**Kick-off: hand-held Shore A durometer with dial**

Rubber moulders and goods-in inspectors need to check hardness at the bench in seconds, without batteries. We will make an analogue Shore A durometer: a dial gauge pressed by hand onto a flat sample. We plan on 3,000 a year.

**Measuring end, to ISO 48-4 type A**
- Tip: 1.25 mm shank, 35° cone, 0.79 mm flat, standing 2.50 ±0.04 mm proud.
- Pressure foot: 18 mm diameter, 3 mm hole.
- Tip force: 0.55 N at 0 and 8.05 N at 100, each within 0.08 N, with the gauge held upright.

**Reading**
- 0 to 100 in one turn, in single points, with marks at least 1.2 mm apart, centre to centre.
- Dial within 1 point of the tip's true position.
- The highest reading stays visible until the user clears it from outside. It holds within 1 point when a full press takes a quarter of a second or longer.

**Use**
- The foot must seat on the hardest sample with no more than 12.5 N from the hand.
- It must also screw into the customers' test stands, which have an M7 x 0.5 internal thread, load the gauge with 1 kg and descend at up to 3.2 mm/s.
- At most 130 mm long, 70 mm wide and 35 mm thick over everything, and under 200 g.
- Workshops at 10 to 40 °C, with talc and rubber dust.
- Tip protrusion, spring force and zero can each be set without opening the case.

We are a small instrument maker with turning, milling, grinding, sheet cutting and fine gear cutting in house. Outside suppliers do casting, forging, moulding, stamping, springs, heat treatment, plating and printing, and standard parts come from catalogues.

**Design reasoning**

### What one point is worth

The scale spreads 7.5 N and 2.5 mm over 100 points, so one point is 0.075 N and 0.025 mm. Everything that rubs on the tip or slackens the movement is judged against those two figures.

The hand may press with 12.5 N. The tip takes 8.05 N of it at 100, so at least 4.4 N is left to seat the foot. Surplus force must go from foot to case without passing through the spring or the gears.

### The measuring line runs under the dial

The spindle could run beside a thinner case. Marks 1.2 mm apart need a circle of 100 x 1.2 / 2π = 19 mm radius, so the spindle would lie some 21 mm off the dial's centre. A press on the middle of the case would then fall outside even an 18 mm foot, and the gauge would rock.

I therefore run the spindle across the case, under the dial's centre. Its axis lies 9.25 mm above the back, with the movement between it and the dial. At 8 mm, the 18 mm foot would stand 1 mm behind the back cover, and the gauge would rock when laid down. The gauge becomes 32.75 mm thick over the knob, which the 35 mm limit allows.

The case is a turned aluminium ring, 56 mm outside and 42 mm in the bore. It holds about 15.9 cm³: 43 g in aluminium, but 135 g in brass, which would put the gauge over 200 g. Two stainless stems are pressed into one line of 8 mm holes. They carry bronze bushes 63 mm apart between centres, which guide the 4 mm spindle.

### Setting force and protrusion

The main spring sits in line between the spindle's end and a threaded adjuster in the upper stem. With 0.6 mm wire, 3.5 mm mean diameter and 10.3 coils, its rate is 81,500 x 0.6⁴ / (8 x 3.5³ x 10.3) = 2.99 N/mm. Fitted 0.12 mm short of its free length, it gives 0.36 N. The hairspring adds about 0.08 N and the weight of the upright spindle 0.10 N, which makes 0.54 N. Pushing the red pointer adds 0.04 N, so the adjuster takes 0.03 N off.

The adjuster shifts the force but not the rate, so the springs are sorted to 2%. Set at mid-scale, the error at either end is 0.02 x 3.0 x 1.25 = 0.075 N.

The foot screws onto the lower stem by M10 x 0.75, with 1 mm of setting each way, and is jammed against a collar. The upper stem ends in the M7 x 0.5 stand thread, and a cap covers thread and adjuster.

A brass ring on the spindle stops it outward against the lower stem. Inward, the indenter's shoulder meets the lower bush after 2.8 mm, 0.3 mm past 100.

### One turn from 2.5 mm

A single pinion turning once in 2.5 mm would have a pitch diameter of 0.8 mm. At module 0.3, our finest hob, that is fewer than three teeth. I use two stages: the rack turns a 12-tooth pinion, and a 59-tooth wheel on the same arbor drives a 13-tooth centre pinion. The pointer turns 144.5° per mm, or 361° over the stroke. A 25° pressure angle keeps the 12-tooth pinion free of undercut, whose limit is 2 / sin² 25° = 11.2 teeth.

The rack mesh has 0.04 mm of backlash, which alone would be 1.6 points. A second 59-tooth wheel, in mesh with the centre pinion, therefore winds a hairspring, which holds all the teeth on one flank. The arbors are hardened stainless steel, and five of their six bearings are sapphire jewels.

### Keeping the peak without loading the tip

The simplest peak hand is fixed to its reset knob. The knob needs about 1 N mm of braking to stand still, and at 2.52 rad/mm that is 2.5 N at the tip, or 34 points.

So the red pointer gets its own arbor inside the knob's hollow stem. A light spring presses it down through a ball: 0.078 N x 0.2 x 1.1 mm = 0.017 N mm, or 0.04 N at the tip. The same friction carries the pointer home when the knob is turned, and slips when it meets the black pointer. The red pointer is 0.1 mm aluminium, so that it coasts little.

A straight black pointer would hold the red one 0.3 point ahead, and the coast would add to that. Its leading edge therefore has a bay for the red tip, whose floor lies 0.74 mm behind the pointer's middle line. Less the red tip's half width of 0.16 mm, that leaves 0.58 mm at 23 mm radius: the red pointer reads 0.4 point behind the black one when they touch.

### Zero and dust

The bezel snaps over a greased O-ring on the case and turns the window, whose lug takes the dial along. A knurled screw presses a tab against the bezel to lock it. The window's press band lies at the foot of its skirt, where squeezing it lifts the dome, and the red pointer, least.

### Making 3,000 a year

- **Round parts** are turned from bar or tube, and knurled parts from straight-knurled stock. Threads that run up to a shoulder get a relief, and press fits get leads.
- **Wheels and pinions** are turned and hobbed, with no shoulder in the cutter's way.
- **Plates, dial and black pointer** are laser cut. Bearing and press holes are reamed afterwards, since a cut edge is no fit.
- **The red pointer** is stamped, and the domed acrylic window with its lug is moulded.
- **Bought parts** are jewels, O-ring, ball and small screws.

### Order of assembly

1. Press bushes into stems and stems into the case. Slide the spindle through the stop ring and screw in the indenter.
2. Build the movement on the bench. Lower it in 0.7 mm out of mesh, wind the hairspring half a turn and slide it into mesh. Fit the guide pin and screw the plate down.
3. Fit main spring, adjuster, collar and foot.
4. Fit O-ring, dial spring, dial and black pointer, then snap on the bezel with window, knob and red pointer. Add tab and lock screw.
5. Set protrusion, force (with the red pointer being pushed) and zero. Fit back cover and cap.

### Check against the brief

- **Tip:** met: 1.25 mm, 35°, 0.79 mm. The 2.50 mm protrusion is set on gauge blocks; 0.04 mm is 19° of the foot's thread.
- **Foot:** met: 18 mm diameter, of which 17.6 mm is flat, and a 3 mm hole. Only the foot's last 3 mm are that wide, and the rest is 15.5 mm. At 18 mm over its full length it would add 14 g, and the gauge would pass 200 g.
- **Tip force:** missed at 0 when the red pointer isn't being pushed, and otherwise to be tested. The springs use up 0.075 of the 0.08 N. The force is set with the red pointer being pushed, so that its 0.04 N is included. Left ahead of the black one, it takes that 0.04 N away again, and a spring at the 2% limit is then 0.075 + 0.04 = 0.115 N off at 0. Before release the springs must be sorted to 1% and the force set 0.02 N high, which makes 0.038 + 0.02 = 0.058 N. On its side the gauge loses 0.10 N, or 1.3 points.
- **Marks:** met, 1.41 mm from centre to centre at the inner ends of the short marks. The figures from 0 to 100 aren't in the model yet, and must be added to the dial.
- **Dial against tip:** the gear ratio adds 0.3 point at 100; the rest is to be tested.
- **Peak:** missed at 100, and otherwise to be tested. At a steady 10 mm/s the red pointer coasts an estimated 0.2 point. A quarter-second press that speeds up to 20 mm/s at its end coasts an estimated 0.9 point, which a straight black pointer would make 1.2 points in all. A stronger drag spring would shorten the coast, but load the tip more. Instead, the black pointer's bay sets the red one 0.4 point back. A slow press then reads 0.4 point low and the fastest 0.9 - 0.4 = 0.5 point high, to be confirmed with timed presses. **After a press to 100 the red pointer doesn't hold:** the black one comes back a full turn to 0, and the bay's rim, 1.24 mm behind the middle line, pushes the red one back. With the red tip's half width of 0.18 mm that is 1.42 mm at 22 mm radius, or 1.0 point, so the red pointer ends at 99.0 where the black one showed 100.3. Before release the bay's floor must come forward from 0.74 to 0.35 mm behind the middle line, and its rim must narrow from 0.5 to 0.3 mm. The red pointer then ends at 99.4, 0.9 point low, and the fastest press elsewhere reads 0.9 - 0.1 = 0.8 point high.
- **Seating force:** met, 8.05 N at the tip against 12.5 N.
- **Stand:** the thread is met, with 2.9 mm of M7 x 0.5, including a 0.4 mm lead, on a 4 mm spigot. The stand's 1 kg gives 9.8 N, which seats the foot against the tip's 8.05 N. At 3.2 mm/s the coasting is negligible, so the red pointer reads 0.4 point low.
- **Size:** met, 115.5 x 59.5 x 32.75 mm with tip and knob, against 130 x 70 x 35 mm.
- **Mass:** met, about 190 g against 200 g: case and back cover 54 g, stems, collar and foot 54 g, movement 41 g, all else 41 g.
- **Temperature:** to be tested. The red tip overlaps the black pointer by 0.53 mm. A tight window at 40 °C may take an estimated 0.27 mm of that.
- **Dust:** to be tested. The O-ring seals the bezel on the case, but the knob's stem has no seal and the spindle runs dry in open bushes.
- **Settings from outside:** met, at foot, adjuster and bezel.

design.py (build123d, millimetres) builds the pieces and their assembly, and ends with product, the parts list, where each made piece names the folder of its shop programs. Its other words: bodies: what moves as one, the first standing still; joins: how the copies of a body hold; joints: a tree, each at 0 in the pose drawn; after: joints that move first; holds_by: the pair that keeps a setting, or hand, or load; stops: copies that meet at the end of a range; couples: gears, screws, belts and cables; followers: pushed along until they touch; springs: their two ends; order: each copy with the way it comes from, and how far; show: about six seconds of the product at work; comes_out: pulls right out; pushed: stays until it is moved on; yearly: how many are made in a year; spec: the ratings, loads, sizes and flows of such a product. Part 1 of 2:

FILE: design.py
"""Analogue Shore A durometer with drag pointer, lying on its back; the foot points to -y."""

from math import acos, atan2, cos, degrees, pi, radians, sin, sqrt, tan

from build123d import *


# Fits, taken on the shaft, and sizes that many pieces share
PRESS, FINE_PRESS, PLAY = 0.03, 0.02, 0.03  # press fits; those of small or thin-walled pieces; running fits
CLOSE_IN = 0.03  # a bush is reamed over size, since its bore closes when it is pressed in
CUT_PLAY = 0.3  # round laser-cut edges
EDGE, LEAD, RELIEF_W, KNURL_SHARE, DRILL_POINT = 0.2, 0.15, 1.1, 0.3, 118
OVER = 0.1  # a turned outline runs out beyond the crests of knurled stock
M2, M2_PITCH, M3 = 2, 0.4, 3
TAP_DRILL = {1.6: 1.25, 2: 1.6, 2.5: 2.05, 3: 2.5}

# Measuring system, ISO 48-4 and ASTM D2240 type A
STROKE, FOOT_HOLE = 2.5, 3
TIP_D, TIP_FLAT, TIP_ANGLE = 1.25, 0.79, 35
TRAVEL = STROKE + 0.3  # spare travel

# Case and back cover
AXIS_Z, CASE_D, CASE_H = 9.25, 56, 18.15  # the axis is high enough for the foot to clear the table when the gauge lies on its back
BACK_D, BACK_T, SINK_D = 52, 2, 4.5
CASE_BORE, RECESS_D, RECESS_H = 42, 52.5, 3.4
SEAL_D, SEAL_CORD, SEAL_ROOT, SEAL_GROOVE, SEAL_TOP = 54, 1, 54.6, 1.3, 19.5  # the O-ring is stretched into its groove, whose lower wall backs it while the bezel snaps over
SCREW_R, SCREW_ANGLES, SCREW_HOLE, TAP_DEPTH, PILOT_DEPTH = 23, (0, 120, 240), 2.4, 4.6, 5.8
STEM_HOLE, SPOT_D, SPOT_Y = 8, 10.5, 27.5

# Stems, foot and cap
FOOT_D, FOOT_Y, FOOT_L, COLLAR_L, COLLAR_LEAN = 15.5, -65, 30.7, 5, 10
FACE_D, FACE_L = 18, 3  # only the foot's end has the full width, to save weight
COLLAR_SCREW_L, PAD_D, PAD_T = 2, 2.4, 0.7  # the collar is the foot's lock nut; its screw bears on the thread through a brass pad
NECK_D, CAP_Y, CAP_D, CAP_H, CAP_TEETH = 8, 41.5, 15.5, 5, 36
GRUB_D, GRUB_L, GRUB_Y, GRUB_LEAN = 1.6, 2, 39, -20
STEM_D, STEM_BORE, SPIGOT_L, SHOULDER_L, BUSH_D, BUSH_L = 10, 4.5, 7.5, 2, 6, 4  # both bushes lie clear of the stems' press seats
FOOT_PITCH, FOOT_ENGAGED, FOOT_RELIEF_W, FOOT_SHOULDER, FOOT_TAP, FOOT_BORE_L = 0.75, 12, 1.3, 0.7, 14, 26.5  # M10 x 0.75, with 1 mm of setting each way
STAND_D, STAND_PITCH, STAND_L = 7, 0.5, 4  # M7 x 0.5, the thread that goes into a test stand
CAP_CROWN, CAP_TAP, CAP_BORE_L = 1.5, 4.5, 5.3
ADJUSTER_D, ADJUSTER_PITCH, ADJUSTER_L, ADJUSTER_TAP = 5, 0.5, 11.8, 6  # M5 x 0.5
NOSE_D, NOSE_L, SOCKET_AF, SOCKET_H, SOCKET_PILOT = 4, 7, 2.5, 2, 2.5

# Spindle and main spring: held upright, with the hairspring, the spindle's weight and the drag pointer being pushed, 3.0 N/mm and 0.55 N of preload
SPINDLE_D, SPRING_Y, PEG_D, PEG_L = 4, 22.2, 2.7, 1
TIP_THREAD, TIP_PITCH, TIP_THREAD_L, TIP_TAP, TIP_PILOT = 2.5, 0.45, 4, 5, 6.5  # M2.5, as on indicator tips
TIP_BODY_D, TIP_BODY_L, TIP_NECK_D, TIP_L, TOMMY_HOLE = 5, 10, 2.4, 4, 1.5  # the body is the inner stop, and is tightened by a pin
RING_D, RING_L, RING_SPOT, RING_HOLE = 7, 5, 0.5, 2.2
PIN_D, PIN_THREAD_L, PIN_SOCKET_AF = 3, 4.7, 1.5  # the guide pin screws into the spindle and clamps the stop ring
SPRING = dict(wire=0.6, outer=4.1, active_coils=10.3, free_length=11.62, fitted_length=11.5)  # ends ground
# The springs are set, and sorted to 2% in rate; the adjuster then gives 4.3 N at 50 on a balance, with the drag pointer being pushed, which leaves 0.075 N at most at 0 and 100

# Movement: one turn of the pointer over the stroke. Pivots, teeth and the drag arbor take a trace of watch oil; the spindle runs dry
MODULE, BACKLASH, PRESSURE_ANGLE = 0.3, 0.02, 25
RACK_PINION_TEETH, WHEEL_TEETH, CENTRE_TEETH, RACK_GAPS = 12, 59, 13, range(-5, 3)
PLATE_D, PLATE_T, PLATE_GAP, GUIDE_W, GUIDE_SPARE, BRIDGE_RIM = 51, 1.5, 3.5, 3.05, 0.5, 3.5
MESH_SHIFT = 0.7  # the movement goes in so far out of mesh, is wound, slid into mesh, screwed down and lacquered
PILLAR_R, PILLAR_ANGLES, PILLAR_D, PILLAR_SPIGOT, SPIGOT_H = 16, (60, 180, 300), 4.5, 3, 1.3
JEWEL_D, JEWEL_H, PIVOT_D, PIVOT_L, THRUST_D, ARBOR_COLLAR, END_SHAKE = 2.5, 1, 1, 1.2, 1.6, 2.6, 0.1
JOURNAL_D, BEARING_D, FLANGE_D, FLANGE_T, SEAT_D = 2.5, 4, 5, 0.5, 2
WHEEL_T, WHEEL_HUB_D, WHEEL_H, TAKE_UP_ANGLE = 0.8, 3.6, 2.7, -12
RACK_PINION_W, CENTRE_W, CENTRE_NECK = 3.8, 2, 3
COCK_D, COCK_BORE, COCK_FLANGE, COCK_FLANGE_T, COCK_BOSS, COCK_FLAT, COCK_WINDOW = 6, 4.6, 7, 0.3, 9, 2.1, 1.35  # a cup in the bridge holds the rack pinion's lower jewel
HAIR_T, HAIR_H, HAIR_STEP, HAIR_HALVES, HAIR_TAIL, HAIR_ANGLE = 0.1, 0.6, 0.6, 8, 7.5, -68
STUD_D, STUD_L, STUD_HEAD, STUD_HEAD_T = 2.5, 2.9, 3.4, 0.4  # it stands beyond the wheel's rim, and its head keeps the hairspring's eye on

# Dial, pointers, bezel and window
DIAL_T, DIAL_Z, DIVISIONS = 0.6, 20.25, 100
TICK_R, TICK_L, TICK_LONG, TICK_W, TICK_DEPTH = 26.2, 3.8, 4.8, 0.3, 0.3
DIAL_HOLE, KEY_W, KEY_ANGLE = 4, 2, -45
STRIP_T, STRIP_BEND_R = 0.3, 1
STAR_HUB, STAR_HOLE, STAR_W, STAR_KNEE, STAR_BEND, STAR_ANGLES = 9, 5.2, 2, 6, 8, (30, 150, 270)
POINTER_Z, POINTER_L, POINTER_W, POINT_W, EYE_D, TAIL_L, TAIL_D = 21.65, 25, 1.2, 0.4, 4.6, 7.2, 1.8
BAY_FROM, BAY_TO, BAY_FLOOR, BAY_RIM = 21.2, 23.6, 0.74, 0.5  # the drag pointer's tip is pushed in a bay, so that it reads 0.4 point behind and may coast
HUB_D, HUB_H = 3.6, 0.6
HUB_STUB, RIM_H, RIM_W, STAKE_PLAY = 3, 0.3, 0.3, 0.2  # staked tails
PIPE_L, TAPER, TAPER_D, TAPER_L, TAPER_DRAW = 2.2, 1 / 20, 2.1, 2, 0.6  # the hub's pipe is pushed onto a taper with 20 N, and holds 25 N mm
BEZEL_D, BEZEL_Z, BEZEL_H, BEZEL_MOUTH, BEZEL_LIP, BEZEL_ROUND, BEZEL_TEETH = 59.5, 17.95, 7.3, 55.2, 1, 1.2, 160
BEZEL_BORE, BEZEL_GROOVE_D, BEZEL_GROOVE_W, BEZEL_CHAMFER = 56.1, 56.4, 0.9, 0.9  # the greased O-ring keeps the bezel on; squeezed by a tenth, it lets it turn under some 5 N at the rim
LEAD_D, LEAD_H = 56.9, 0.55  # the mouth is wider than the fitted O-ring's 56.6
WINDOW_T, WINDOW_H = 1.2, 5
WINDOW_D, WINDOW_PRESS, SKIRT_D, SKIRT_WALL, BAND_H, WINDOW_FLAT, WINDOW_HOLE = 56, 0.1, 53.6, 1.1, 0.6, 11, 5.5  # the press band lies at the skirt's foot, where it hardly lifts the dome and the drag pointer

# Reset knob: its own spring brakes it with 1 N mm, so that it stands still while the drag pointer is pushed
GROMMET_D, GROMMET_T = 10.6, 0.6
GLUE_GAP, GROMMET_PROUD, BOSS_D, BOSS_H = 0.1, 0.15, 5.2, 0.8  # the bush is bonded into the window, and takes the knob's thrust at both ends
KNOB_D, KNOB_H, KNOB_NECK_D, KNOB_NECK_H, KNOB_TEETH, KNOB_PIN = 9.7, 2.4, 6.7, 3.8, 48, 2.5
KNOB_GAP, KNOB_POCKET, KNOB_PIN_L = 0.1, 5.4, 1.5
SHANK_D, SHANK_BORE, HEAD_D, HEAD_T = 4, 2.6, 6.5, 0.4  # the knob's hollow stem
KNOB_SPRING = dict(wire=0.4, outer=5.1, active_coils=3, free_length=4.2, fitted_length=2.7)

# Drag pointer: its arbor turns in the knob's stem. A spring presses it down through a ball, so that only its collar rubs: 0.078 N at
# radius 1.1 make 0.017 N mm, or 0.04 N at the indenter. That friction keeps the peak, carries the pointer home, and slips when it gets there
DRAG_ANGLE, DRAG_Z, DRAG_KNEE, DRAG_LEG, DRAG_BEND, DRAG_W, DRAG_POINT = 184, 23.55, 18.5, 5.2, 23, 1.1, 0.3
DRAG_T, DRAG_EYE, DRAG_STUB = 0.1, 3.4, 1.3  # thin, so that it doesn't coast past the peak
DRAG_BEARING, DRAG_BEARING_L, DRAG_COLLAR, DRAG_COLLAR_T, BALL_D = 2, 2.2, 2.4, 0.4, 2.5
DRAG_SPRING = dict(wire=0.15, outer=2, active_coils=9, free_length=3.4, fitted_length=2.4)

# Bezel lock
LOCK_ANGLE, LOCK_Z, LOCK_D, LOCK_H, LOCK_CROWN, LOCK_TEETH = 45, 14.25, 9.3, 3, 0.6, 32
LOCK_L, LOCK_PITCH = 8, 0.5
TONGUE_W, TONGUE_L, TONGUE_HOLE = 1.5, 1.2, 2.5  # keeps the tab from turning
TAB_T, TAB_W, TAB_UP, TAB_DOWN, TAB_BEND_R, TAB_HOLE, TAB_CORNER = 1, 6, 5.6, 4, 0.7, 3.4, 2

# Places that follow from the sizes
PLATE_Z = BACK_T + CASE_H - RECESS_H
BRIDGE_Z = PLATE_Z - PLATE_GAP - PLATE_T
ARBOR_Z = BRIDGE_Z + PLATE_T
ARBOR_L = PLATE_GAP - END_SHAKE
WHEEL_Z = ARBOR_Z + FLANGE_T
HAIR_SEAT = WHEEL_H - HAIR_H / 2 - 2 * EDGE
HAIR_Z = WHEEL_Z + HAIR_SEAT - HAIR_H / 2
DIAL_D = BEZEL_BORE - CUT_PLAY  # the bezel centres the dial, clear of the arbor
WINDOW_Z = DIAL_Z + DIAL_T
SKIRT_H = BEZEL_Z + BEZEL_H - BEZEL_LIP - WINDOW_Z
WINDOW_TOP = WINDOW_Z + WINDOW_H
SEAL_Z = SEAL_TOP - SEAL_CORD / 2
HEAD_Z = WINDOW_TOP - WINDOW_T - GROMMET_PROUD - HEAD_T
BOSS_TOP = WINDOW_TOP + GROMMET_T + BOSS_H
KNOB_Z = WINDOW_TOP + GROMMET_T + KNOB_GAP
POCKET_H = BOSS_TOP + KNOB_SPRING["fitted_length"] - KNOB_Z
KNOB_PIN_Z = KNOB_Z + KNOB_NECK_H + KNOB_H - KNOB_PIN_L
SHANK_L = KNOB_PIN_Z - HEAD_Z
DRAG_ARBOR_L = HEAD_Z + DRAG_BEARING_L - DRAG_Z
COLLAR_Y = FOOT_Y + FOOT_L
LOWER_L = FOOT_ENGAGED - SPOT_Y - COLLAR_Y
UPPER_L = CAP_Y + STAND_L - SPOT_Y
WALL_L = SPOT_Y - CASE_BORE / 2
UPPER_SPIGOT_L = WALL_L + BUSH_L
RING_Y = SPIGOT_L - SPOT_Y
PIN_Y, PIN_Z = RING_Y + RING_L / 2, AXIS_Z + RING_D / 2 - RING_SPOT
PIN_L = PLATE_Z + PLATE_T - PIN_Z
SPINDLE_Y = -SPOT_Y - LOWER_L - TRAVEL
SPINDLE_L = SPRING_Y - SPINDLE_Y
SPRING_END = SPRING_Y + SPRING["fitted_length"]
INDENTER_L = SPINDLE_Y - FOOT_Y + STROKE
CONE_L = (TIP_D - TIP_FLAT) / 2 / tan(radians(TIP_ANGLE / 2))
RACK_LINE = SPINDLE_D / 2 - MODULE
CENTRES = MODULE * (WHEEL_TEETH + CENTRE_TEETH) / 2
RACK_X = -RACK_LINE - MODULE * RACK_PINION_TEETH / 2
RACK_Y = sqrt(CENTRES**2 - RACK_X**2)
RACK_PINION_TOP = -PLATE_T - 2 * END_SHAKE
COCK_FLOOR = RACK_PINION_TOP - RACK_PINION_W - EDGE
COCK_END = COCK_FLOOR - PIVOT_L
HAIR_R, HOOK_R = (WHEEL_HUB_D + HAIR_T) / 2 + PLAY, (STUD_D + HAIR_T) / 2 + PLAY
STAR_LEG = (DIAL_Z - PLATE_Z - PLATE_T - STRIP_T) / sin(radians(STAR_BEND))
JEWEL_HOLE = JEWEL_D - FINE_PRESS  # reamed under size for the bought jewels; the stud takes the same hole
HEEL_L, HEEL_X = (BEZEL_D - CASE_D + TAB_T) / 2, TAB_DOWN - TAB_T / 2
HEEL_GAP = CASE_D / 2 - sqrt(CASE_D**2 - TONGUE_HOLE**2) / 2
UP = (Align.CENTER, Align.CENTER, Align.MIN)


def polar(r, angle):
    return r * cos(radians(angle)), r * sin(radians(angle))


CENTRE_AT, RACK_AT, TAKE_UP_AT = (0, 0), (RACK_X, RACK_Y), polar(CENTRES, TAKE_UP_ANGLE)
HAIR_PLACE = Location((*TAKE_UP_AT, HAIR_Z), HAIR_ANGLE)
STUD_AT = tuple((HAIR_PLACE * Pos(-HAIR_R - HAIR_HALVES * HAIR_STEP - HOOK_R, HAIR_TAIL)).position)[:2]
PILLARS = [polar(PILLAR_R, a) for a in PILLAR_ANGLES]
SCREWS = [polar(SCREW_R, a) for a in SCREW_ANGLES]


def radial(angle, r, z):
    """The plane at that radius and height, facing outward, with y up."""
    return Plane((*polar(r, angle), z), x_dir=(*polar(1, angle + 90), 0), z_dir=(*polar(1, angle), 0))


def turned(*corners):
    """A body of revolution about z, from the (diameter, z) corners of its section."""
    with BuildPart() as body:
        with BuildSketch(Plane.XZ):
            Polygon(*[(d / 2, z) for d, z in corners], align=None)
        revolve(axis=Axis.Z)
    return body.part


def crown(d, height, z):
    """A domed end, standing on z."""
    with BuildPart() as dome:
        with BuildSketch(Plane.XZ):
            with BuildLine():
                TangentArc((0, z + height), (d / 2, z), tangent=(1, 0))
                Polyline((d / 2, z), (0, z), (0, z + height))
            make_face()
        revolve(axis=Axis.Z)
    return dome.part


def knurl_corners(d, teeth):
    """The outline of a straight knurl: square vees between flat lands."""
    step = 360 / teeth
    root = d / 2 - KNURL_SHARE * pi * d / teeth
    return [polar(r, (k + side * KNURL_SHARE) * step) for k in range(teeth) for r, side in ((d / 2, -1), (root, 0), (d / 2, 1))]


def knurl(d, teeth, height):
    """A length of straight-knurled stock."""
    with BuildPart() as stock:
        with BuildSketch():
            Polygon(*knurl_corners(d, teeth), align=None)
        extrude(amount=height)
    return stock.part


def drill_point(d, angle=DRILL_POINT):
    return d / 2 / tan(radians(angle / 2))


def drilled(d, depth):
    """A blind hole, going in along +z."""
    return turned((0, 0), (d, 0), (d, depth), (0, depth + drill_point(d)))


def tapped(d, depth, pilot, pilot_depth):
    """A blind tapped hole, going in along +z."""
    return turned((0, 0), (d, 0), (d, depth), (pilot, depth), (pilot, pilot_depth), (0, pilot_depth + drill_point(pilot)))


def relief(d, pitch):
    """The diameter of the groove in which a thread runs out."""
    return round(d - 1.4 * pitch, 1)


def bent_strip(start, knee, leg, angle, t, r, w):
    """A strip along x on z = 0, whose middle line turns up by angle at x = knee."""
    with BuildPart() as strip:
        with BuildSketch(Plane.XZ):
            with BuildLine():
                FilletPolyline((start, t / 2), (knee, t / 2), Vector(knee, t / 2) + polar(leg, angle), radius=r + t / 2)
            trace(line_width=t)
        extrude(amount=w / 2, both=True)
    return strip.part


def gear(teeth):
    """The outline of an involute gear, with a tooth on +x."""
    pitch = MODULE * teeth / 2
    base, root, tip = pitch * cos(radians(PRESSURE_ANGLE)), pitch - 1.25 * MODULE, pitch + MODULE

    def involute(r):
        angle = acos(min(base / r, 1))
        return degrees(tan(angle) - angle)

    start, step = max(base, root), 360 / teeth
    half = degrees((pi * MODULE / 2 - BACKLASH) / 2 / pitch) + involute(pitch)
    flank = [(r, half - involute(r)) for r in (start, (start + tip) / 2, tip)]
    foot, land = flank[0][1], flank[2][1]
    with BuildSketch() as outline:
        with BuildLine():
            for at in (k * step for k in range(teeth)):
                for side in (-1, 1):
                    ThreePointArc(*[polar(r, at + side * a) for r, a in flank])
                    if root < start:
                        Line(polar(root, at + side * foot), polar(start, at + side * foot))
                Line(polar(tip, at - land), polar(tip, at + land))
                Line(polar(root, at + foot), polar(root, at + step - foot))
        make_face()
    return outline.sketch


def in_mesh(at):
    """The angle at which a wheel's teeth engage the centre pinion."""
    way = degrees(atan2(at[1], at[0]))
    return way + 180 + (way * CENTRE_TEETH - 180) / WHEEL_TEETH


def make_case():
    groove, floor = SEAL_TOP - BACK_T - SEAL_GROOVE, CASE_H - RECESS_H
    with BuildPart() as case:
        add(turned((CASE_BORE, 0), (CASE_D - 2 * EDGE, 0), (CASE_D, EDGE), (CASE_D, groove), (SEAL_ROOT, groove), (SEAL_ROOT, groove + SEAL_GROOVE),
                   (CASE_D, groove + SEAL_GROOVE), (CASE_D, CASE_H - EDGE), (CASE_D - 2 * EDGE, CASE_H), (RECESS_D, CASE_H), (RECESS_D, floor), (CASE_BORE, floor)))
        with Locations(*[radial(a, SPOT_Y, AXIS_Z - BACK_T) for a in (90, -90)]):
            Cylinder(SPOT_D / 2, 1, align=UP, mode=Mode.SUBTRACT)
            Hole(STEM_HOLE / 2, SPOT_Y / 2)
        with Locations(radial(LOCK_ANGLE, CASE_D / 2, LOCK_Z - BACK_T)):
            Hole(M3 / 2, CASE_D / 4)
        with Locations(radial(LOCK_ANGLE, CASE_D / 2, LOCK_Z - HEEL_X - BACK_T).location * Rot(180, 0, 0)):
            add(drilled(TONGUE_HOLE, TONGUE_L + 2 * EDGE), mode=Mode.SUBTRACT)
        with Locations(*SCREWS, *[Location((*at, floor), (180, 0, 0)) for at in SCREWS]):
            add(tapped(M2, TAP_DEPTH, TAP_DRILL[M2], PILOT_DEPTH), mode=Mode.SUBTRACT)
    return case.part


def make_back_cover():
    with BuildPart() as cover:
        Cylinder(BACK_D / 2, BACK_T, align=UP)
        with Locations(*[Location((*at, 0), (180, 0, 0)) for at in SCREWS]):
            CounterSinkHole(SCREW_HOLE / 2, SINK_D / 2, counter_sink_angle=90)
    return cover.part


def spigot(length):
    """The corners of a stem's end: it is pressed only where it lies in the case's wall."""
    return [(STEM_HOLE - EDGE, -length), (STEM_HOLE - EDGE, -WALL_L), (STEM_HOLE + PRESS, 2 * EDGE - WALL_L), (STEM_HOLE + PRESS, 0)]


def make_lower_stem():
    seat, neck = FOOT_SHOULDER, relief(STEM_D, FOOT_PITCH)
    with BuildPart() as stem:
        add(turned((STEM_BORE, -SPIGOT_L), *spigot(SPIGOT_L), (STEM_D, 0), (STEM_D, seat), (neck, seat), (neck, seat + FOOT_RELIEF_W),
                   (STEM_D, seat + FOOT_RELIEF_W), (STEM_D, LOWER_L - FOOT_PITCH), (STEM_D - 2 * FOOT_PITCH, LOWER_L), (STEM_BORE, LOWER_L)))
        with Locations((0, 0, LOWER_L)):
            Hole(BUSH_D / 2, BUSH_L)
    return stem.part


def make_upper_stem():
    seat, neck = UPPER_L - STAND_L, relief(STAND_D, STAND_PITCH)
    with BuildPart() as stem:
        add(turned((STEM_BORE, -UPPER_SPIGOT_L), *spigot(UPPER_SPIGOT_L), (STEM_D, 0), (STEM_D, SHOULDER_L), (NECK_D, SHOULDER_L), (NECK_D, seat), (neck, seat), (neck, seat + RELIEF_W),
                   (STAND_D, seat + RELIEF_W), (STAND_D, UPPER_L - 2 * EDGE), (STAND_D - 4 * EDGE, UPPER_L), (STEM_BORE, UPPER_L)))
        with Locations((0, 0, UPPER_L)):
            Hole(ADJUSTER_D / 2, ADJUSTER_TAP)
        with Locations((0, 0, -UPPER_SPIGOT_L)):
            Cylinder(BUSH_D / 2, BUSH_L, align=UP, mode=Mode.SUBTRACT)
        with Locations(radial(-90, NECK_D / 2, GRUB_Y - SPOT_Y)):
            Hole(GRUB_D / 2, NECK_D / 2)
    return stem.part


def make_spindle_bush():
    with BuildPart() as bush:
        Cylinder((BUSH_D + FINE_PRESS) / 2, BUSH_L, align=UP)
        chamfer(bush.edges().sort_by(Axis.Z)[-1], EDGE)
        Hole((SPINDLE_D + CLOSE_IN) / 2)
    return bush.part


def make_collar():
    with BuildPart() as collar:
        Cylinder(FOOT_D / 2, COLLAR_L, align=UP)
        chamfer(collar.edges().filter_by(GeomType.CIRCLE), EDGE)
        Hole(STEM_D / 2)
        with Locations(radial(90, FOOT_D / 2, COLLAR_L / 2)):
            Hole(M3 / 2, FOOT_D / 2)
    return collar.part


def make_thread_pad():
    with BuildPart() as pad:
        Cylinder(PAD_D / 2, PAD_T, align=UP)
    return pad.part


def make_presser_foot():
    with BuildPart() as foot:
        add(turned((0, 0), (FOOT_D - 2 * EDGE, 0), (FOOT_D, EDGE), (FOOT_D, FOOT_L - FACE_L), (FACE_D - 2 * EDGE, FOOT_L - FACE_L), (FACE_D, FOOT_L - FACE_L + EDGE),
                   (FACE_D, FOOT_L - EDGE), (FACE_D - 2 * EDGE, FOOT_L), (0, FOOT_L)))
        add(tapped(STEM_D, FOOT_TAP, STEM_D - FOOT_PITCH, FOOT_BORE_L), mode=Mode.SUBTRACT)
        Hole(FOOT_HOLE / 2)
    return foot.part


def make_cap():
    core = STAND_D - STAND_PITCH
    with BuildPart() as cap:
        add(turned((0, 0), (CAP_D - 4 * EDGE, 0), (CAP_D + OVER, 2 * EDGE + OVER / 2), (CAP_D + OVER, CAP_H), (0, CAP_H)))
        add(crown(CAP_D + OVER, CAP_CROWN, CAP_H))
        add(knurl(CAP_D, CAP_TEETH, CAP_H + CAP_CROWN + OVER), mode=Mode.INTERSECT)
        add(turned((0, 0), (STAND_D, 0), (STAND_D, CAP_TAP), (core, CAP_TAP), (core, CAP_BORE_L), (0, CAP_BORE_L)), mode=Mode.SUBTRACT)
    return cap.part


def make_spindle():
    d, slope = SPINDLE_D - PLAY, tan(radians(PRESSURE_ANGLE))
    gap = [(-RACK_LINE + deep, side * ((pi * MODULE / 2 + BACKLASH) / 2 - deep * slope)) for side in (1, -1) for deep in (-2 * MODULE, 1.25 * MODULE)[::side]]
    with BuildPart() as spindle:
        add(turned((0, 0), (d - 2 * EDGE, 0), (d, EDGE), (d, SPINDLE_L), (PEG_D, SPINDLE_L), (PEG_D, SPINDLE_L + PEG_L), (0, SPINDLE_L + PEG_L)))
        add(tapped(TIP_THREAD, TIP_TAP, TAP_DRILL[TIP_THREAD], TIP_PILOT), mode=Mode.SUBTRACT)
        with Locations(radial(90, 0, PIN_Y - SPINDLE_Y)):
            Hole(M2 / 2)
        with BuildSketch(Plane.XZ):
            with Locations(*[(0, RACK_Y - SPINDLE_Y + k * pi * MODULE) for k in RACK_GAPS]):
                Polygon(*gap, align=None)
        extrude(amount=SPINDLE_D, both=True, mode=Mode.SUBTRACT)
    return spindle.part


def make_indenter():
    pin = INDENTER_L - TIP_L
    with BuildPart() as indenter:
        add(turned(*threaded_end(TIP_THREAD, TIP_PITCH, TIP_THREAD_L), (TIP_BODY_D, 0), (TIP_BODY_D, TIP_BODY_L), (TIP_NECK_D, TIP_BODY_L), (TIP_NECK_D, pin), (TIP_D, pin),
                   (TIP_D, INDENTER_L - CONE_L), (TIP_FLAT, INDENTER_L), (0, INDENTER_L)))
        with Locations(radial(90, 0, TIP_BODY_L / 2)):
            Hole(TOMMY_HOLE / 2)
    return indenter.part


def make_stop_ring():
    with BuildPart() as ring:
        Cylinder(RING_D / 2, RING_L, align=UP)
        Hole(SPINDLE_D / 2)
        with Locations(radial(-90, RING_D / 2, RING_L / 2)):
            CounterBoreHole(RING_HOLE / 2, GUIDE_W / 2, RING_SPOT, RING_D / 2)
    return ring.part


def socket(af):
    """A hexagon socket over its flat-bottomed pilot hole, going in along -z."""
    with BuildPart() as room:
        with BuildSketch():
            RegularPolygon(af / 2, 6, major_radius=False)
        extrude(amount=-SOCKET_H)
        Cylinder(af / 2, SOCKET_PILOT, align=(Align.CENTER, Align.CENTER, Align.MAX))
    return room.part


def threaded_end(d, pitch, length):
    """The corners of a thread that hangs from a shoulder at z = 0, with its lead and its relief."""
    neck = relief(d, pitch)
    return [(0, -length), (neck, -length), (d, (d - neck) / 2 - length), (d, -RELIEF_W), (neck, -RELIEF_W), (neck, 0)]


def make_guide_pin():
    with BuildPart() as pin:
        add(turned(*threaded_end(M2, M2_PITCH, PIN_THREAD_L), (PIN_D, 0), (PIN_D, PIN_L), (0, PIN_L)))
        with Locations((0, 0, PIN_L)):
            add(socket(PIN_SOCKET_AF), mode=Mode.SUBTRACT)
    return pin.part


def make_adjuster():
    with BuildPart() as adjuster:
        add(turned((0, -PEG_L), (PEG_D, -PEG_L), (PEG_D, 0), (NOSE_D, 0), (NOSE_D, NOSE_L),
                   (ADJUSTER_D, NOSE_L + (ADJUSTER_D - NOSE_D) / 2), (ADJUSTER_D, ADJUSTER_L), (0, ADJUSTER_L)))
        with Locations((0, 0, ADJUSTER_L)):
            add(socket(SOCKET_AF), mode=Mode.SUBTRACT)
    return adjuster.part


def coil(sizes):
    with BuildPart() as spring:
        Cylinder(sizes["outer"] / 2, sizes["fitted_length"], align=UP)
        Hole(sizes["outer"] / 2 - sizes["wire"])
    return spring.part


def make_main_spring():
    return coil(SPRING)


def make_knob_spring():
    return coil(KNOB_SPRING)


def make_drag_spring():
    return coil(DRAG_SPRING)


PLATE_BORES = {JEWEL_HOLE: [RACK_AT, TAKE_UP_AT, STUD_AT], BEARING_D: [CENTRE_AT], PILLAR_SPIGOT: PILLARS}
BRIDGE_BORES = {JEWEL_HOLE: [CENTRE_AT, TAKE_UP_AT], COCK_D: [RACK_AT], PILLAR_SPIGOT: PILLARS}
GUIDE_FROM, GUIDE_TO = PIN_Y - GUIDE_SPARE, PIN_Y + TRAVEL + GUIDE_SPARE


def make_main_plate():
    with BuildPart() as plate:
        with BuildSketch():
            Circle(PLATE_D / 2)
            with Locations((0, (GUIDE_FROM + GUIDE_TO) / 2)):
                SlotCenterToCenter(GUIDE_TO - GUIDE_FROM, GUIDE_W, rotation=90, mode=Mode.SUBTRACT)
        extrude(amount=PLATE_T)
        for d, places in (*PLATE_BORES.items(), (SCREW_HOLE, SCREWS)):
            with Locations(*places):
                Hole(d / 2)
    return plate.part


def bridge_outline():
    with BuildSketch() as outline:
        Polygon(PILLARS[0], RACK_AT, PILLARS[1], CENTRE_AT, PILLARS[2], TAKE_UP_AT, align=None)
        offset(amount=BRIDGE_RIM)
        fillet(outline.vertices().sort_by_distance(CENTRE_AT)[0], BRIDGE_RIM)
        with Locations(RACK_AT):
            Circle(COCK_BOSS / 2)
    return outline.sketch


def make_bridge():
    with BuildPart() as bridge:
        extrude(bridge_outline(), amount=PLATE_T, dir=(0, 0, 1))
        for d, places in BRIDGE_BORES.items():
            with Locations(*places):
                Hole(d / 2)
    return bridge.part


def make_pillar():
    top, slip = PLATE_GAP + PLATE_T, PILLAR_SPIGOT - PLAY
    with BuildPart() as pillar:
        add(turned((0, -SPIGOT_H), (slip - 2 * LEAD, -SPIGOT_H), (slip, LEAD - SPIGOT_H), (slip, 0), (PILLAR_D, 0), (PILLAR_D, PLATE_GAP),
                   (PILLAR_SPIGOT + PRESS, PLATE_GAP), (PILLAR_SPIGOT + PRESS, top - EDGE), (PILLAR_SPIGOT + PRESS - EDGE, top), (0, top)))
        Hole(M2 / 2)
    return pillar.part


def make_pivot_bush():
    with BuildPart() as bush:
        add(turned((0, -PLATE_T), (BEARING_D + PRESS - EDGE, -PLATE_T), (BEARING_D + PRESS, EDGE - PLATE_T), (BEARING_D + PRESS, 0), (FLANGE_D, 0), (FLANGE_D, FLANGE_T), (0, FLANGE_T)))
        Hole((JOURNAL_D + CLOSE_IN) / 2)
    return bush.part


COCK_OUTSIDE = [(COCK_D - EDGE, COCK_END), (COCK_D - EDGE, -PLATE_T), (COCK_D + FINE_PRESS, EDGE - PLATE_T), (COCK_D + FINE_PRESS, 0)]


def make_pinion_cock():
    with BuildPart() as cock:
        add(turned((JEWEL_HOLE, COCK_END), *COCK_OUTSIDE, (COCK_FLANGE, 0), (COCK_FLANGE, COCK_FLANGE_T), (COCK_BORE, COCK_FLANGE_T), (COCK_BORE, COCK_FLOOR), (JEWEL_HOLE, COCK_FLOOR)))
        for x, z in ((COCK_WINDOW, COCK_FLOOR), (COCK_FLAT, COCK_END)):  # the window lets the rack in; the flat passes the spindle
            with Locations((x, 0, z)):
                Box(COCK_D, COCK_D, RACK_PINION_TOP - z, align=(Align.MIN, Align.CENTER, Align.MIN), mode=Mode.SUBTRACT)
    return cock.part


# Each arbor stands on a pivot and a small thrust shoulder. Its corners above those, as (diameter, z); z = 0 is the top of the bridge
PIVOT, JOURNAL, SEAT = PIVOT_D - PLAY, JOURNAL_D - PLAY, SEAT_D + FINE_PRESS
MOUTH_Z, MOUTH_D, TAPER_ROOT = POINTER_Z - PIPE_L - ARBOR_Z, TAPER_D + TAPER * TAPER_L, TAPER_D + TAPER * (TAPER_L + TAPER_DRAW)
WHEEL_END = [(ARBOR_COLLAR, FLANGE_T), (SEAT, FLANGE_T), (SEAT, ARBOR_L - 2 * EDGE), (THRUST_D, ARBOR_L),
             (PIVOT, ARBOR_L), (PIVOT, ARBOR_L + PIVOT_L - LEAD), (PIVOT - 2 * LEAD, ARBOR_L + PIVOT_L)]
POINTER_END = [(CENTRE_NECK, ARBOR_L), (JOURNAL, ARBOR_L), (JOURNAL, MOUTH_Z - TAPER_DRAW - EDGE), (TAPER_ROOT, MOUTH_Z - TAPER_DRAW), (TAPER_D, MOUTH_Z + TAPER_L)]


def arbor(corners, foot=0, teeth=0, width=0):
    """foot: the height of its lower jewel's face."""
    end, shoulder = foot - PIVOT_L, foot + EDGE
    with BuildPart() as shaft:
        add(turned((0, end), (PIVOT - 2 * LEAD, end), (PIVOT, end + LEAD), (PIVOT, foot), (THRUST_D, foot), (THRUST_D, shoulder), (corners[0][0], shoulder), *corners, (0, corners[-1][1])))
        if teeth:
            with BuildSketch(Plane.XY.offset(shoulder)):
                add(gear(teeth))
            extrude(amount=width)
    return shaft.part


def make_rack_pinion():
    return arbor(WHEEL_END, COCK_FLOOR, RACK_PINION_TEETH, RACK_PINION_W)


def make_centre_pinion():
    return arbor(POINTER_END, 0, CENTRE_TEETH, CENTRE_W)


def make_take_up_arbor():
    return arbor(WHEEL_END)


def make_wheel():
    with BuildPart() as wheel:
        with BuildSketch():
            add(gear(WHEEL_TEETH))
        extrude(amount=WHEEL_T)
        Cylinder(WHEEL_HUB_D / 2, WHEEL_H, align=UP)
        Hole(SEAT_D / 2)
    return wheel.part


# The hairspring's half turns, clockwise from the inside. The first is soldered round the wheel's hub, on the bench; the outer end is curled to an eye
HAIR_RADII, HOOK_ANGLE = [HAIR_R + k * HAIR_STEP for k in range(HAIR_HALVES + 1)], 300


def make_hairspring():
    with BuildPart() as spring:
        with BuildSketch():
            with BuildLine():
                run = JernArc((HAIR_R, 0), (0, -1), HAIR_R, -180)
                for r in HAIR_RADII[1:]:
                    run = JernArc(run @ 1, run % 1, r, -180)
                run = Line(run @ 1, run @ 1 + run % 1 * HAIR_TAIL)
                JernArc(run @ 1, run % 1, HOOK_R, HOOK_ANGLE)
            trace(line_width=HAIR_T)
        extrude(amount=HAIR_H, dir=(0, 0, 1))
    return spring.part


def make_hairspring_stud():
    with BuildPart() as stud:
        add(turned((0, -STUD_HEAD_T), (STUD_HEAD, -STUD_HEAD_T), (STUD_HEAD, 0), (STUD_D, 0), (STUD_D, STUD_L - LEAD), (STUD_D - 2 * LEAD, STUD_L), (0, STUD_L)))
    return stud.part


def dial_outline():
    with BuildSketch() as outline:
        Circle(DIAL_D / 2)
        with PolarLocations(DIAL_D / 2, 1, KEY_ANGLE):
            Rectangle(DIAL_D - SKIRT_D + 2 * CUT_PLAY, KEY_W + CUT_PLAY, mode=Mode.SUBTRACT)
        Circle(DIAL_HOLE / 2, mode=Mode.SUBTRACT)
    return outline.sketch


# The scale, as (angle, length): every fifth tick is long
TICKS = [(90 - k * 360 / DIVISIONS, TICK_L if k % 5 else TICK_LONG) for k in range(DIVISIONS)]


def make_dial():
    with BuildPart() as dial:
        extrude(dial_outline(), amount=DIAL_T)
        with BuildSketch(Plane.XY.offset(DIAL_T)):
            for angle, length in TICKS:
                with PolarLocations(TICK_R - length / 2, 1, angle):
                    Rectangle(length, TICK_W)
        extrude(amount=-TICK_DEPTH, mode=Mode.SUBTRACT)
    return dial.part


def make_dial_spring():
    with BuildPart() as star:
        Cylinder(STAR_HUB / 2, STRIP_T, align=UP)
        with Locations(*[Rot(Z=a) for a in STAR_ANGLES]):
            add(bent_strip(0, STAR_KNEE, STAR_LEG, STAR_BEND, STRIP_T, STRIP_BEND_R, STAR_W))
        Hole(STAR_HOLE / 2)
    return star.part


def needle(length, width, point, eye, hole):
    """The outline of a pointer along +x, with its eye."""
    with BuildSketch() as outline:
        Circle(eye / 2)
        Polygon((0, -width / 2), (length, -point / 2), (length, point / 2), (0, width / 2), align=None)
        Circle(hole / 2, mode=Mode.SUBTRACT)
    return outline.sketch


def make_pointer():
    with BuildPart() as pointer:
        with BuildSketch():
            add(needle(POINTER_L, POINTER_W, POINT_W, EYE_D, HUB_STUB))
            Polygon((-HUB_D / 2, TAIL_D / 2), (-TAIL_L, POINT_W), (-TAIL_L, -POINT_W), (-HUB_D / 2, -TAIL_D / 2), align=None)
            with Locations((-TAIL_L, 0)):
                Circle(TAIL_D / 2)
            Polygon((BAY_FROM - 4 * BAY_RIM, 0), (BAY_TO + 2 * BAY_RIM, 0), (BAY_TO + BAY_RIM, BAY_FLOOR + BAY_RIM), (BAY_FROM - BAY_RIM, BAY_FLOOR + BAY_RIM), align=None)
            with Locations(((BAY_FROM + BAY_TO) / 2, 0)):
                Rectangle(BAY_TO - BAY_FROM, 2 * BAY_FLOOR, mode=Mode.SUBTRACT)
        extrude(amount=STRIP_T)
    return pointer.part


def make_drag_pointer():
    with BuildPart() as pointer:
        add(bent_strip(-DRAG_EYE, DRAG_KNEE, DRAG_LEG, -DRAG_BEND, DRAG_T, STRIP_BEND_R, 2 * DRAG_EYE))
        extrude(needle(DRAG_KNEE + DRAG_LEG, DRAG_W, DRAG_POINT, DRAG_EYE, DRAG_STUB), amount=DRAG_LEG, both=True, mode=Mode.INTERSECT)
    return pointer.part


def tail(d, bore, t, rim_h, staked):
    """The corners of a tail that hangs from z = 0 through a hole d in a wall t: staked to fill it and form a rim, or as turned, slim and of the same volume."""
    rim, slim = d + 2 * RIM_W, d - STAKE_PLAY
    if staked:
        return [(bore, -t - rim_h), (rim, -t - rim_h), (rim, -t), (d, -t), (d, 0)]
    end = -(rim_h * (rim**2 - bore**2) + t * (d**2 - bore**2)) / (slim**2 - bore**2)
    return [(bore, end), (slim, end), (slim, 0)]


def make_pointer_hub(staked=True):
    """Pipe upward: it is fitted the other way up."""
    with BuildPart() as hub:
        add(turned(*tail(HUB_STUB, TAPER_D, STRIP_T, HUB_H, staked), (HUB_D, 0), (HUB_D, RIM_H), (HUB_STUB, RIM_H), (HUB_STUB, PIPE_L), (MOUTH_D, PIPE_L), (TAPER_D, PIPE_L - TAPER_L)))
    return hub.part


def make_window_bush():
    end, sleeve, top = -WINDOW_T - GROMMET_PROUD, WINDOW_HOLE - GLUE_GAP, GROMMET_T + BOSS_H
    with BuildPart() as bush:
        add(turned((0, end), (sleeve, end), (sleeve, 0), (GROMMET_D, 0), (GROMMET_D, GROMMET_T - EDGE), (GROMMET_D - 2 * EDGE, GROMMET_T), (BOSS_D, GROMMET_T), (BOSS_D, top), (0, top)))
        Hole((SHANK_D + PLAY) / 2)
    return bush.part


def make_knob_stem():
    with BuildPart() as stem:
        add(turned((0, 0), (HEAD_D, 0), (HEAD_D, HEAD_T), (SHANK_D, HEAD_T), (SHANK_D, SHANK_L - LEAD), (SHANK_D - 2 * LEAD, SHANK_L), (0, SHANK_L)))
        with Locations((0, 0, SHANK_L)):
            CounterBoreHole(DRAG_BEARING / 2, SHANK_BORE / 2, SHANK_L - DRAG_BEARING_L)
    return stem.part


def make_drag_arbor(staked=True):
    journal, top = DRAG_BEARING - PLAY, DRAG_ARBOR_L + DRAG_COLLAR_T
    with BuildPart() as shaft:
        add(turned(*tail(DRAG_STUB, 0, DRAG_T, RIM_H, staked), (journal, 0), (journal, DRAG_ARBOR_L), (DRAG_COLLAR, DRAG_ARBOR_L), (DRAG_COLLAR, top), (0, top)))
    return shaft.part


def make_knob_pin():
    with BuildPart() as pin:
        Cylinder((KNOB_PIN + FINE_PRESS) / 2, KNOB_PIN_L, align=UP)
        chamfer(pin.edges().filter_by(GeomType.CIRCLE), LEAD)
    return pin.part


def make_knob():
    top, rim, seat = KNOB_NECK_H + KNOB_H, KNOB_D + OVER, SHANK_D - FINE_PRESS
    with BuildPart() as knob:
        add(turned((KNOB_POCKET, 0), (KNOB_NECK_D, 0), (KNOB_NECK_D, KNOB_NECK_H), (rim, KNOB_NECK_H), (rim, top - EDGE - OVER), (rim - 2 * (EDGE + OVER), top),
                   (KNOB_PIN, top), (KNOB_PIN, top - KNOB_PIN_L), (seat, top - KNOB_PIN_L), (seat, POCKET_H), (KNOB_POCKET, POCKET_H)))
        add(knurl(KNOB_D, KNOB_TEETH, top), mode=Mode.INTERSECT)
    return knob.part


def make_bezel():
    groove, seat, lip, rim = SEAL_TOP - BEZEL_Z - BEZEL_GROOVE_W, WINDOW_Z - BEZEL_Z, BEZEL_H - BEZEL_LIP, BEZEL_D + OVER
    with BuildPart() as bezel:
        add(turned((LEAD_D, 0), (rim - 2 * BEZEL_CHAMFER, 0), (rim, BEZEL_CHAMFER), (rim, BEZEL_H), (BEZEL_MOUTH, BEZEL_H), (BEZEL_MOUTH, lip),
                   (WINDOW_D, lip), (WINDOW_D, seat), (BEZEL_BORE, seat), (BEZEL_BORE, groove + BEZEL_GROOVE_W), (BEZEL_GROOVE_D, groove + BEZEL_GROOVE_W),
                   (BEZEL_GROOVE_D, groove), (BEZEL_BORE, groove), (BEZEL_BORE, LEAD_H)))
        fillet(bezel.edges().group_by(Axis.Z)[-1].filter_by(GeomType.CIRCLE).sort_by(SortBy.RADIUS)[-1], BEZEL_ROUND)
        add(knurl(BEZEL_D, BEZEL_TEETH, BEZEL_H), mode=Mode.INTERSECT)
    return bezel.part


def make_window():
    rim, flat, eaves = (WINDOW_D + WINDOW_PRESS) / 2, WINDOW_FLAT / 2, BEZEL_MOUTH / 2 - EDGE / 2
    ceiling = (SKIRT_D / 2 - EDGE / 2, SKIRT_H - WINDOW_T + EDGE / 2)
    with BuildPart() as window:
        with BuildSketch(Plane.XZ) as section:
            with BuildLine():
                Polyline((eaves, SKIRT_H), (rim - EDGE, SKIRT_H), (SKIRT_D / 2 + SKIRT_WALL, BAND_H + 2 * EDGE), (rim, BAND_H), (rim, 0), (SKIRT_D / 2, 0), ceiling)
                TangentArc((flat, WINDOW_H - WINDOW_T), ceiling, tangent=(1, 0))
                Polyline((flat, WINDOW_H - WINDOW_T), (0, WINDOW_H - WINDOW_T), (0, WINDOW_H), (flat, WINDOW_H))
                TangentArc((flat, WINDOW_H), (eaves, SKIRT_H), tangent=(1, 0))
            make_face()
            fillet(section.vertices().sort_by_distance(ceiling)[0], WINDOW_T / 2)
        revolve(axis=Axis.Z)
        Hole(WINDOW_HOLE / 2)
        with BuildSketch():  # the lug that keys the dial
            with PolarLocations((SKIRT_D + SKIRT_WALL) / 2, 1, KEY_ANGLE):
                Rectangle(SKIRT_WALL - EDGE / 2, KEY_W)
        extrude(amount=-DIAL_T + EDGE / 2)
    return window.part


def make_lock_screw():
    tip, rim = relief(M3, LOCK_PITCH), LOCK_D + OVER
    with BuildPart() as screw:
        add(turned((0, -LOCK_L), (tip, -LOCK_L), (M3, (M3 - tip) / 2 - LOCK_L), (M3, 0), (LOCK_D - 2 * EDGE, 0), (rim, EDGE + OVER / 2), (rim, LOCK_H), (0, LOCK_H)))
        add(crown(rim, LOCK_CROWN, LOCK_H))
        with Locations((0, 0, -LOCK_L)):
            add(knurl(LOCK_D, LOCK_TEETH, 2 * LOCK_L), mode=Mode.INTERSECT)
    return screw.part


def make_clamp_tab():
    with BuildPart() as tab:
        add(bent_strip(-TAB_UP, HEEL_X, HEEL_L + HEEL_GAP, 90, TAB_T, TAB_BEND_R, TAB_W))
        fillet(tab.edges().filter_by(Axis.Z).group_by(Axis.X)[0], TAB_CORNER)
        with Locations((HEEL_X, 0, TAB_T / 2 + HEEL_L)):
            Box(TAB_T, TONGUE_W, TONGUE_L, align=UP)
        Hole(TAB_HOLE / 2)
    return tab.part


# Bought parts
def make_jewel():
    with BuildPart() as jewel:
        Cylinder(JEWEL_D / 2, JEWEL_H, align=UP)
        Hole(PIVOT_D / 2)
    return jewel.part


def make_o_ring():
    with BuildPart() as ring:
        Torus((SEAL_D + SEAL_CORD) / 2, SEAL_CORD / 2)
    return ring.part


def make_drag_ball():
    with BuildPart() as ball:
        Sphere(BALL_D / 2)
    return ball.part


def set_screw(d, length):
    with BuildPart() as screw:
        add(turned((0, -length), (0.76 * d, -length), (d, 0.12 * d - length), (d, 0), (0, 0)))
        with BuildSketch():
            RegularPolygon(d / 4, 6, major_radius=False)
        extrude(amount=-0.4 * length, mode=Mode.SUBTRACT)
    return screw.part


def make_pan_screw():
    with BuildPart() as screw:
        add(turned((0, -5), (M2, -5), (M2, 0), (4, 0), (4, 0.7), (2.4, 1.6), (0, 1.6)))
    return screw.part


def make_cover_screw():
    with BuildPart() as screw:
        add(turned((0, -5), (M2, -5), (M2, -1.24), (4.48, 0), (0, 0)))
    return screw.part


def upward(y):
    """On the spindle's axis, with z toward the cap."""
    return Location((0, y, AXIS_Z), (-90, 0, 0))


def downward(y):
    """On the spindle's axis, with z toward the tip."""
    return Location((0, y, AXIS_Z), (90, 0, 0))

if __name__ == "__main__":
    spindle_bush, pillar, wheel = make_spindle_bush(), make_pillar(), make_wheel()
    jewel, pan_screw, cover_screw = make_jewel(), make_pan_screw(), make_cover_screw()
    on_thread = Pos(0, COLLAR_Y + COLLAR_L / 2, AXIS_Z) * Rot(Y=COLLAR_LEAN) * Pos(Z=STEM_D / 2)
    assembly = Compound(children=[
        Pos(Z=BACK_T) * make_case(),  # Case-1
        Pos() * make_back_cover(),  # Back cover-1
        *[Location((*at, 0), (180, 0, 0)) * cover_screw for at in SCREWS],  # Cover screw
        downward(-SPOT_Y) * make_lower_stem(),  # Lower stem-1
        upward(SPOT_Y) * Rot(Z=GRUB_LEAN) * make_upper_stem(),  # Upper stem-1
        *[upward(y) * spindle_bush for y in (-SPOT_Y - LOWER_L, SPOT_Y - UPPER_SPIGOT_L)],  # Spindle bush
        downward(COLLAR_Y + COLLAR_L) * Rot(Z=-COLLAR_LEAN) * make_collar(),  # Collar-1
        on_thread * make_thread_pad(),  # Thread pad-1
        on_thread * Pos(Z=PAD_T + COLLAR_SCREW_L) * set_screw(M3, COLLAR_SCREW_L),  # Collar screw-1
        downward(COLLAR_Y) * make_presser_foot(),  # Presser foot-1
        upward(CAP_Y) * make_cap(),  # Cap-1
        upward(SPINDLE_Y) * make_spindle(),  # Spindle-1
        downward(SPINDLE_Y) * make_indenter(),  # Indenter-1
        upward(RING_Y) * make_stop_ring(),  # Stop ring-1
        Pos(0, PIN_Y, PIN_Z) * make_guide_pin(),  # Guide pin-1
        upward(SPRING_Y) * make_main_spring(),  # Main spring-1
        upward(SPRING_END) * make_adjuster(),  # Adjuster-1
        Pos(0, GRUB_Y, AXIS_Z) * Rot(Y=GRUB_LEAN) * Pos(Z=NOSE_D / 2 + GRUB_L) * set_screw(GRUB_D, GRUB_L),  # Adjuster screw-1
        Pos(Z=PLATE_Z) * make_main_plate(),  # Main plate-1
        Pos(Z=BRIDGE_Z) * make_bridge(),  # Bridge-1
        *[Pos(*at, ARBOR_Z) * pillar for at in PILLARS],  # Pillar
        *[Pos(*at, PLATE_Z + PLATE_T) * pan_screw for at in SCREWS],  # Movement screw
        *[Location((*at, BRIDGE_Z), (180, 0, 0)) * pan_screw for at in PILLARS],  # Movement screw
        *[Pos(*at, PLATE_Z) * jewel for at in (RACK_AT, TAKE_UP_AT)],  # Jewel
        *[Pos(*at, ARBOR_Z - JEWEL_H) * jewel for at in (CENTRE_AT, TAKE_UP_AT)],  # Jewel
        Pos(*RACK_AT, ARBOR_Z + COCK_FLOOR - JEWEL_H) * jewel,  # Jewel-5
        Pos(*CENTRE_AT, PLATE_Z + PLATE_T) * make_pivot_bush(),  # Pivot bush-1
        Pos(*RACK_AT, ARBOR_Z) * make_pinion_cock(),  # Pinion cock-1
        Pos(*RACK_AT, ARBOR_Z) * make_rack_pinion(),  # Rack pinion-1
        Pos(*CENTRE_AT, ARBOR_Z) * make_centre_pinion(),  # Centre pinion-1
        Pos(*TAKE_UP_AT, ARBOR_Z) * make_take_up_arbor(),  # Take-up arbor-1
        *[Location((*at, WHEEL_Z), in_mesh(at)) * wheel for at in (RACK_AT, TAKE_UP_AT)],  # Wheel
        HAIR_PLACE * make_hairspring(),  # Hairspring-1
        Pos(*STUD_AT, PLATE_Z + PLATE_T - STUD_L) * make_hairspring_stud(),  # Hairspring stud-1
        Pos(Z=PLATE_Z + PLATE_T) * make_dial_spring(),  # Dial spring-1
        Pos(Z=DIAL_Z) * make_dial(),  # Dial-1
        Location((0, 0, POINTER_Z), 90) * make_pointer(),  # Pointer-1
        Pos(Z=POINTER_Z) * Rot(X=180) * make_pointer_hub(),  # Pointer hub-1
        Pos(Z=SEAL_Z) * make_o_ring(),  # O-ring-1
        Pos(Z=BEZEL_Z) * make_bezel(),  # Bezel-1
        Pos(Z=WINDOW_Z) * make_window(),  # Window-1
        Pos(Z=WINDOW_TOP) * make_window_bush(),  # Window bush-1
        Pos(Z=HEAD_Z) * make_knob_stem(),  # Knob stem-1
        Pos(Z=DRAG_Z) * make_drag_arbor(),  # Drag arbor-1
        Location((0, 0, DRAG_Z - DRAG_T), DRAG_ANGLE) * make_drag_pointer(),  # Drag pointer-1
        Pos(Z=DRAG_Z + DRAG_ARBOR_L + DRAG_COLLAR_T + BALL_D / 2) * make_drag_ball(),  # Drag ball-1
        Pos(Z=KNOB_PIN_Z - DRAG_SPRING["fitted_length"]) * make_drag_spring(),  # Drag spring-1
        Pos(Z=BOSS_TOP) * make_knob_spring(),  # Knob spring-1
        Pos(Z=KNOB_Z) * make_knob(),  # Knob-1
        Pos(Z=KNOB_PIN_Z) * make_knob_pin(),  # Knob pin-1
        radial(LOCK_ANGLE, BEZEL_D / 2 + TAB_T, LOCK_Z).location * Rot(180, 0, 90) * make_clamp_tab(),  # Clamp tab-1
        radial(LOCK_ANGLE, BEZEL_D / 2 + TAB_T, LOCK_Z).location * make_lock_screw(),  # Lock screw-1
    ])


def made(name, material, finish, **more):
    return {name: {"folder": name.lower().replace(" ", "_").replace("-", "_"), "material": material, "finish": finish, **more}}


def thread(male, d, pitch, start, end):
    return {"male": male, "d": d, "pitch": pitch, "from": [0, 0, start], "to": [0, 0, end]}


def put(*copies, way=(0, 0, 1), travel=20):
    return {"put": list(copies), "from": list(way), "travel": travel}


def leaning(angle):
    return sin(radians(angle)), 0, cos(radians(angle))


def copies(name, *numbers):
    return [f"{name}-{n}" for n in numbers]


BELOW, FOOT_SIDE, CAP_SIDE, LOCK_SIDE = (0, 0, -1), (0, -1, 0), (0, 1, 0), (*polar(1, LOCK_ANGLE), 0)
ALUMINIUM, BRASS, SOFT_BRASS, STAINLESS = "aluminium 6061-T6", "brass C360", "brass C260", "stainless steel 303"
Z_AXIS = [0, 0, 1]
RACK_RATIO = degrees(2 / (MODULE * RACK_PINION_TEETH))
GAIN = RACK_RATIO * WHEEL_TEETH / CENTRE_TEETH  # degrees of the pointer for each mm
PEAK, RESET = 450 - DRAG_ANGLE + 1.44, 255  # the pointer's turn until it meets the drag pointer; the knob's turn back

product = {
    "name": "Analogue Shore A durometer with drag pointer",
    "yearly": 3000,
    "pieces": {
        **made("Case", ALUMINIUM, "satin anodised aluminium"),
        **made("Back cover", "aluminium 5052-H32", "aluminium"),
        **made("Lower stem", STAINLESS, "stainless steel", threads=[thread(True, STEM_D, FOOT_PITCH, FOOT_SHOULDER + FOOT_RELIEF_W, LOWER_L)]),
        **made("Upper stem", STAINLESS, "stainless steel", threads=[thread(True, STAND_D, STAND_PITCH, UPPER_L - STAND_L + RELIEF_W, UPPER_L),
                                                                   thread(False, ADJUSTER_D, ADJUSTER_PITCH, UPPER_L, UPPER_L - ADJUSTER_TAP)]),
        **made("Spindle bush", "phosphor bronze", "bronze"),
        **made("Collar", STAINLESS, "stainless steel", threads=[thread(False, STEM_D, FOOT_PITCH, 0, COLLAR_L)]),
        **made("Thread pad", BRASS, "brass"),
        **made("Presser foot", STAINLESS, "stainless steel", threads=[thread(False, STEM_D, FOOT_PITCH, 0, FOOT_TAP)]),
        **made("Cap", BRASS, "chrome", threads=[thread(False, STAND_D, STAND_PITCH, 0, CAP_TAP)]),
        **made("Spindle", STAINLESS, "stainless steel", threads=[thread(False, TIP_THREAD, TIP_PITCH, 0, TIP_TAP),
                                                                {"male": False, "d": M2, "pitch": M2_PITCH, "from": [0, -SPINDLE_D / 2, PIN_Y - SPINDLE_Y], "to": [0, SPINDLE_D / 2, PIN_Y - SPINDLE_Y]}]),
